We keep getting asked for a short flexible vacuum hose to go between a backing pump and the chamber line. Fitters in labs and small coating shops find that the two KF40 ports never quite line up, the pump shakes, and the pipework grows when it's baked. I'd like our own hose for that, about 3,000 a year. It's a middle-priced product: not the cheapest on the shelf, but no showpiece.

Both ends have to take the standard KF40 rings and clamps people already own. That means a 55 mm rim, 3 mm thick at its edge with a 15 degree back. The centering ring has a lip 41 mm across and 2 mm long, a 3.9 mm web and a 5 mm O-ring cord. The clamp has a 47 mm bore and is 16 mm wide. Customers' lines are already drawn for a hose of 100 mm from sealing face to sealing face. The ports are anchored to their frames. One person should be able to squeeze the hose and slip the last ring in by hand, with no more than about 100 N.

In use the ends must be able to come 8 mm together, go 2 mm apart, or sit 12 degrees out of line, one of these at a time, for at least 5,000 full movements. Keep the way through at least 35 mm wide everywhere. It sees high vacuum, around 1e-7 mbar, with the atmosphere outside, and carries air, nitrogen or argon. It gets baked at 120 °C, and it has to pass a helium leak test at 1e-8 mbar l/s. Nothing inside may give off gas or trap it.

**Design reasoning**

**What the hose has to survive**

The atmosphere presses on the hose from outside and also pulls its ends together. Over a mean diameter of 44 mm that pull is π/4 × 44² × 0.1 MPa = 152 N. The anchored ports carry it, so the hose needs no tie rods. A braid would add nothing, because it only resists stretching and vacuum shortens the hose.

The harder case is movement: 8 mm together, 2 mm apart or 12 degrees of bend, thousands of times, in a wall that must stay tight to helium.

Fitting sets the stiffness. The last ring stands 3.9 + 2 mm proud of the port, plus 0.55 mm for its uncompressed O-ring. The space left for it is 3.9 mm, so the user must squeeze the hose by about 2.6 mm, say 3 mm. With 100 N available, the hose may resist with about 33 N/mm.

**A metal wall that is its own spring**

A rubber or plastic hose with a wire inside would be cheap and flexible. It lets gas through and gives gas off, which rules it out at 1e-7 mbar with a 120 °C bake. The wall is therefore stainless steel 304L, the low-carbon grade, because it will be welded.

Thin steel flexes if it is folded. Edge-welded discs would give plenty of travel, but 20 crests built that way need 39 ring welds. A bellows formed from one tube needs one lengthwise seam and a ring weld at each end, and its travel is enough here.

**Sizing the folds**

The flanges leave 64.75 mm between their collars. A pitch of 3.5 mm puts 20 crests on the bellows. The two end crests sit on the flanges, so 18 flex freely. The folds are 48.5 mm across the crests and 39.5 mm inside the roots, with a single wall of 0.145 mm after forming.

- **Room to close:** the gap between folds is 1.46 mm. The hose is rated for a 10 mm squeeze, which takes at most 10 / 18 = 0.56 mm from a gap and leaves 0.9 mm.
- **Bend:** 12 degrees moves the outside of the crests by 0.209 × 24.25 = 5.1 mm, or 0.28 mm a fold.
- **Atmosphere:** taking a side wall as a strip clamped at both edges, the stress is 0.5 × 0.1 × (4.36 / 0.145)² = 45 MPa. That is well below the yield of 304L, about 170 MPa cold and 140 MPa at 120 °C.
- **Stiffness:** I estimate 20 to 28 N/mm, so 60 to 85 N for a 3 mm squeeze.

A wall twice as thick would be about eight times as stiff and need several hundred newtons to fit. Half as many folds of the same height would double the movement, and so the stress, in each.

**Joining a foil to a solid flange**

The hub is 2.5 mm thick and the bellows wall 0.145 mm. A weld straight between them would burn the foil before the hub melted. So the hub ends in a small lip, 0.3 mm thick at its root, with a relief 41 mm across and 1.6 mm wide behind it to keep the hub's mass away from the weld.

The weld could go outside, at the rim of the bellows. That would leave the narrow space under the end crest open to the vacuum, where it would hold gas. I put it on the vacuum side instead. A laser aimed through the mouth at 45 degrees reaches the lip, 17.9 mm behind the sealing face. The lip's hollow has the same 0.875 mm radius as the first root, so it centres the bellows before melting into it. The lip's tip ends 0.6 mm short of the deepest point of that root, which keeps the weld away from the place that bends most.

The wall must lie tight on the lip while it is welded. Our former leaves no straight cuffs: each end is a half crest with an open rim. That rim, 46.5 mm inside, slips over a 46.2 mm collar on the flange. A roller then curls it down behind the collar to about 45.5 mm, so it hooks 0.37 mm behind on each side. This holds the joint and turns the foil's sharp edge away from the hand. A groove 1.1 mm wide gives the roller its way in.

**The clamp end**

The rim, its back and the recess follow KF40. The recess is 41.2 mm across and 2.5 mm deep, so the ring's lip stops 0.5 mm short of the floor. The hub is 44.5 mm across, which leaves 1.25 mm all round inside the clamp. The clamp reaches (16 − 3.9) / 2 = 6 mm behind the face. The plain hub runs to 14.8 mm, so the clamp stays clear of the foil.

**Making 3,000 a year**

The bellows starts as strip, rolled and butt-welded into a tube, then hydroformed between split die plates. This asks for equal pitch, round crests and roots, and modest growth: 48.5 / 39.5 = 1.23.

The 6,000 flanges are turned from hollow bar, which needs no dedicated tooling. The first chucking cuts everything from weld lip to rim and bore. The second grips the plain hub and cuts the sealing face and recess, with the turning marks running round the face so that no scratch crosses the seal.

Strip and hollow bar are bought in. Centering rings, O-rings and clamps are the customer's own.

**Order of assembly**

1. Degrease and passivate the bellows and both flanges.
2. Slip one rim of the bellows over the first collar until it lies in the lip's hollow.
3. Fit the second flange, with the faces held parallel in a jig.
4. Support each end fold with a split ring in the first gap, curl both rims, and remove the rings.
5. Tack, then laser-weld each end all round from the bore, under argon.
6. Clean without acid, which would stay in the curled seams. Rinse, dry and test with helium.

**Check against the brief**

- **KF40 rings and clamps:** met at both ends.
- **100 mm between faces:** met.
- **Way through of 35 mm:** met. It is 39.5 mm through hubs and roots, with over 2 mm a side to spare for the weld bead.
- **8 mm together, 2 mm apart, 12 degrees:** met for room. The ratings are 10 mm, 3 mm and 15 degrees, one at a time.
- **5,000 movements:** to be tested. I estimate about 15,000 full strokes.
- **Shaking pump:** not shown. It adds millions of small strokes. Before release, the bellows' natural frequencies must be worked out against the pump's speed, and the stress of the shaking against the wall's endurance.
- **Ports offset sideways:** not shown. The brief gives no amount; the buyer must name one, and the movement per fold follows from it.
- **Fitting by hand under 100 N:** to be tested; estimated at 60 to 85 N.
- **1 bar outside:** met, at about 45 MPa in the side walls.
- **120 °C bake:** met by the hose, which is all 304L. The customer's O-rings must suit it too.
- **1e-7 mbar and the helium test:** to be tested. No gap is left open to the vacuum if the weld runs fully round, which a cut sample must show.
- **Middle price:** not costed. Forming, turning, seaming and welding must be priced at 3,000 a year before release.

Weak spots I accept:

- A full squeeze or bend takes the wall past its yield (an elastic estimate gives 700 MPa for 8 mm), so the hose keeps some set. Its life is a matter of fatigue.
- There are no stops; the ports must limit the travel.
- The hose must not be twisted.
- A dented bellows cannot be repaired.
- Curling the rim takes about 2% off its diameter and must be proved on a sample.

design.py (build123d, millimetres) builds the pieces and their assembly, and ends with product, the parts list, where each made piece names the folder of its shop programs. Its other words: bodies: what moves as one, the first standing still; joins: how the copies of a body hold; joints: a tree, each at 0 in the pose drawn; holds_by: the pair that keeps a setting, or hand, or load; springs: their two ends; order: each copy with the way it comes from, and how far; show: about six seconds of the product at work; stands: false if it is held, hung or bolted down; mounted: what a wall, door or bench holds; set: formed after fitting; flexes: a piece that bends as the hinge; part_of: the larger machine; yearly: how many are made in a year; spec: the ratings, loads, sizes and flows of such a product; turn: leaves its place by turning.

FILE: design.py
"""Flexible stainless vacuum hose: a hydroformed bellows, seamed and welded onto two KF40 flanges."""
from math import radians, tan

from build123d import *


LENGTH = 100  # face to face

# Flange: KF40, ISO 2861
RIM_D = 55
RIM_T = 3
TAPER = 15  # the back, on which the clamp rides
RECESS_D = 41.2  # takes the centering ring, whose lip ends 0.5 above the floor
RECESS_DEPTH = 2.5
BORE_D = 39.5  # of the hubs and of the bellows' roots
HUB_D = 44.5
FLANGE_L = 17.9  # to the tip of the weld lip
GROOVE_W = 1.1  # between hub and end crest; clears the seaming roller
GROOVE_D = 43
COLLAR_D = 46.2  # stands inside the end crest
LIP_T = 0.3  # the weld lip cradles and centres the end flank, and melts with it
RELIEF_D = 41  # frees the weld lip from the mass of the hub
RELIEF_W = 1.6
ROUND = 0.4  # between back and hub, and on the collar
EDGE = 0.4  # chamfer on rim, mouth and hub
BORE_EDGE = 0.3  # chamfer at both ends of the plain bore

# Bellows: round folds. The former leaves no cuffs: each end is a half crest with a turned-in rim
CRESTS = 20
PITCH = 3.5
CREST_D = 48.5
STRIP = 0.15  # one ply
WALL = 0.145  # the strip as forming thins it
OPEN_RIM_D = 46.5  # inside the rims as formed: they pass over the collars
SEAM_D = 47.5  # over the two end crests, once their rims are rolled down behind the collars

# Working travel of one flange against the other; the hose has no stops.
# The folds are rated by fatigue: a full squeeze or bend passes their yield and leaves some set.
SQUEEZE = 10
STRETCH = 3
BEND = 15  # degrees each way

FOLDS = CRESTS - 1
FORMED_L = FOLDS * PITCH
FOLD_R = PITCH / 4  # of crests and roots, on the vacuum side
ROOT_CENTRE = BORE_D / 2 + FOLD_R
HUB_START = RIM_T + (RIM_D - HUB_D) / 2 * tan(radians(TAPER))
COLLAR_BACK = (LENGTH - FORMED_L) / 2 - FOLD_R
COLLAR_FACE = COLLAR_BACK + 2 * FOLD_R
HUB_END = COLLAR_BACK - GROOVE_W
BORE_END = COLLAR_FACE - LIP_T - RELIEF_W
AXIS_Z = RIM_D / 2
STEEL = "stainless steel 304L"


def corners(sketch, *points):
    """The sketch's corners at these points."""
    return [sketch.vertices().sort_by_distance(point)[0] for point in points]


def make_flange():
    """Sealing face on z = 0, hub on top."""
    with BuildPart() as flange:
        with BuildSketch(Plane.XZ) as section:
            Polygon(
                (RECESS_D / 2, 0), (RIM_D / 2, 0), (RIM_D / 2, RIM_T),
                (HUB_D / 2, HUB_START), (HUB_D / 2, HUB_END),
                (GROOVE_D / 2, HUB_END), (GROOVE_D / 2, COLLAR_BACK),
                (COLLAR_D / 2, COLLAR_BACK), (COLLAR_D / 2, COLLAR_FACE),
                (ROOT_CENTRE, COLLAR_FACE), (ROOT_CENTRE, FLANGE_L), (BORE_D / 2, FLANGE_L),
                (BORE_D / 2, RECESS_DEPTH), (RECESS_D / 2, RECESS_DEPTH), align=None)
            with Locations((ROOT_CENTRE, COLLAR_FACE + FOLD_R)):  # cradle
                Circle(FOLD_R, mode=Mode.SUBTRACT)
            with Locations((0, BORE_END)):  # relief
                Rectangle(RELIEF_D / 2, RELIEF_W, align=Align.MIN, mode=Mode.SUBTRACT)
            chamfer(corners(section, (RECESS_D / 2, 0), (RIM_D / 2, 0), (RIM_D / 2, RIM_T), (HUB_D / 2, HUB_END)), EDGE)
            chamfer(corners(section, (BORE_D / 2, RECESS_DEPTH), (BORE_D / 2, BORE_END)), BORE_EDGE)
            fillet(corners(section, (HUB_D / 2, HUB_START), (COLLAR_D / 2, COLLAR_BACK), (COLLAR_D / 2, COLLAR_FACE)), ROUND)
        revolve(axis=Axis.Z)
    return flange.part


def bellows_section(skin, end_d):
    """Half section from the axis out to the vacuum side (skin 0) or the air side (skin WALL); end crests end_d across."""
    crest, end = (d / 2 - WALL - FOLD_R for d in (CREST_D, end_d))  # the centres of their rounds
    flank = crest - ROOT_CENTRE
    with BuildSketch() as section:
        Rectangle(end, LENGTH, align=(Align.MIN, Align.CENTER))
        with Locations((end, 0)), GridLocations(0, FORMED_L, 1, 2):
            Circle(FOLD_R + skin)
        with Locations((ROOT_CENTRE, 0)), GridLocations(0, PITCH, 1, CRESTS - 2):
            SlotCenterToCenter(2 * flank, 2 * (FOLD_R + skin))
        with Locations((crest, 0)), GridLocations(0, PITCH, 1, FOLDS):
            SlotCenterToCenter(2 * flank, 2 * (FOLD_R - skin), mode=Mode.SUBTRACT)
    return section.sketch


def make_bellows():
    """As seamed onto the collars; the middle of the first crest on z = 0."""
    with BuildPart() as bellows:
        with BuildSketch(Plane.XZ), Locations((0, FORMED_L / 2)):
            add(bellows_section(WALL, SEAM_D))
            add(bellows_section(0, SEAM_D), mode=Mode.SUBTRACT)
        revolve(axis=Axis.Z)
    return bellows.part


def on_axis(y):
    return (0, y, AXIS_Z)


if __name__ == "__main__":
    flange, bellows = make_flange(), make_bellows()
    assembly = Compound(children=[
        Location(on_axis(LENGTH / 2), (90, 0, 0)) * flange,  # Flange-1
        Location(on_axis(FORMED_L / 2), (90, 0, 0)) * bellows,  # Bellows-1
        Location(on_axis(-LENGTH / 2), (-90, 0, 0)) * flange,  # Flange-2
    ])

product = {
    "name": "Flexible vacuum hose KF40 x 100",
    "yearly": 3000,
    "part_of": "vacuum line",
    "stands": False,
    "mounted": ["Flange-1"],  # as while it is fitted; under vacuum both flanges are clamped to anchored ports
    "pieces": {
        "Flange": {"folder": "flange", "material": STEEL, "finish": "stainless"},
        "Bellows": {"folder": "bellows", "material": STEEL, "finish": "stainless", "set": True},
    },
    "bodies": {"fixed end": ["Flange-1", "Bellows-1"], "free end": ["Flange-2"]},
    # Each open rim slips over its collar until the end flank lies in the cradle. After fitting, a roller curls the rim
    # down behind the collar: this seam holds the wall tight on the weld lip, and turns the foil's edge from the hand.
    # A laser, aimed in through the mouth, then fuses lip and flank all round on the vacuum side, under argon.
    # The weld lies short of the first root, at a third of the folds' bending stress.
    "joins": [["Bellows-1", "Flange-1", "crimp"], ["Bellows-1", "Flange-1", "weld"],
              ["Bellows-1", "Flange-2", "crimp"], ["Bellows-1", "Flange-2", "weld"]],
    # The bellows is guide, hinge and spring in one: it shortens, lengthens and bends, but does not twist.
    # Each range holds with the others at 0; a full bend or offset opens a fold by 0.3, on one side only
    # Bent once to fit, it goes on to about 40 degrees and stays bent; the range is the bend that may be repeated
    "joints": [{"name": "flex", "type": "turn-slide", "on": "fixed end", "moves": "free end",
                "at": on_axis(0), "axis": [0, 1, 0], "about": [0, 0, 1], "flexes": "Bellows-1",
                "holds_by": "load",  # vacuum and the line's growth with heat move it; the ports end its travel
                "range": {"slide": [-STRETCH, SQUEEZE], "turn": [-BEND, BEND]}}],
    "springs": [{"copy": "Bellows-1", "from": ["fixed end", on_axis(FORMED_L / 2)],
                 "to": ["free end", on_axis(-FORMED_L / 2)]}],
    "order": [
        {"put": ["Flange-1"]},
        {"put": ["Bellows-1"], "from": [0, -1, 0], "travel": 20},
        {"put": ["Flange-2"], "from": [0, -1, 0], "travel": 20},
    ],
    "show": [
        {"move": {"flex.slide": SQUEEZE}, "seconds": 1},
        {"move": {"flex.slide": -STRETCH}, "seconds": 1},
        {"move": {"flex.slide": 0}, "seconds": 0.5},
        {"move": {"flex.turn": BEND}, "seconds": 1},
        {"move": {"flex.turn": -BEND}, "seconds": 1.5},
        {"move": {"flex.turn": 0}, "seconds": 1},
    ],
    "spec": {
        "mates": [["Flange-1", "KF40 flange", on_axis(LENGTH / 2), [0, 1, 0]],
                  ["Flange-2", "KF40 flange", on_axis(-LENGTH / 2), [0, -1, 0]]],
        "vacuum": ["Flange-1", "Bellows-1", "Flange-2"],
        "wetted": ["Flange-1", "Bellows-1", "Flange-2"],
        "meets": ["air", "N2", "Ar"],
        "mbar": 1e-8,
        "bake_c": 150,
        "range_c": [0, 150],
        "loads": [{"in": "Bellows-1", "bar": 1}],  # the atmosphere presses from outside, not from within
        "size": [RIM_D, LENGTH, RIM_D],
        "grams": 165,
        "flows": [{"of": "air", "in": on_axis(RECESS_DEPTH - LENGTH / 2),
                   "out": on_axis(LENGTH / 2 - RECESS_DEPTH), "bore": 39}],
    },
}
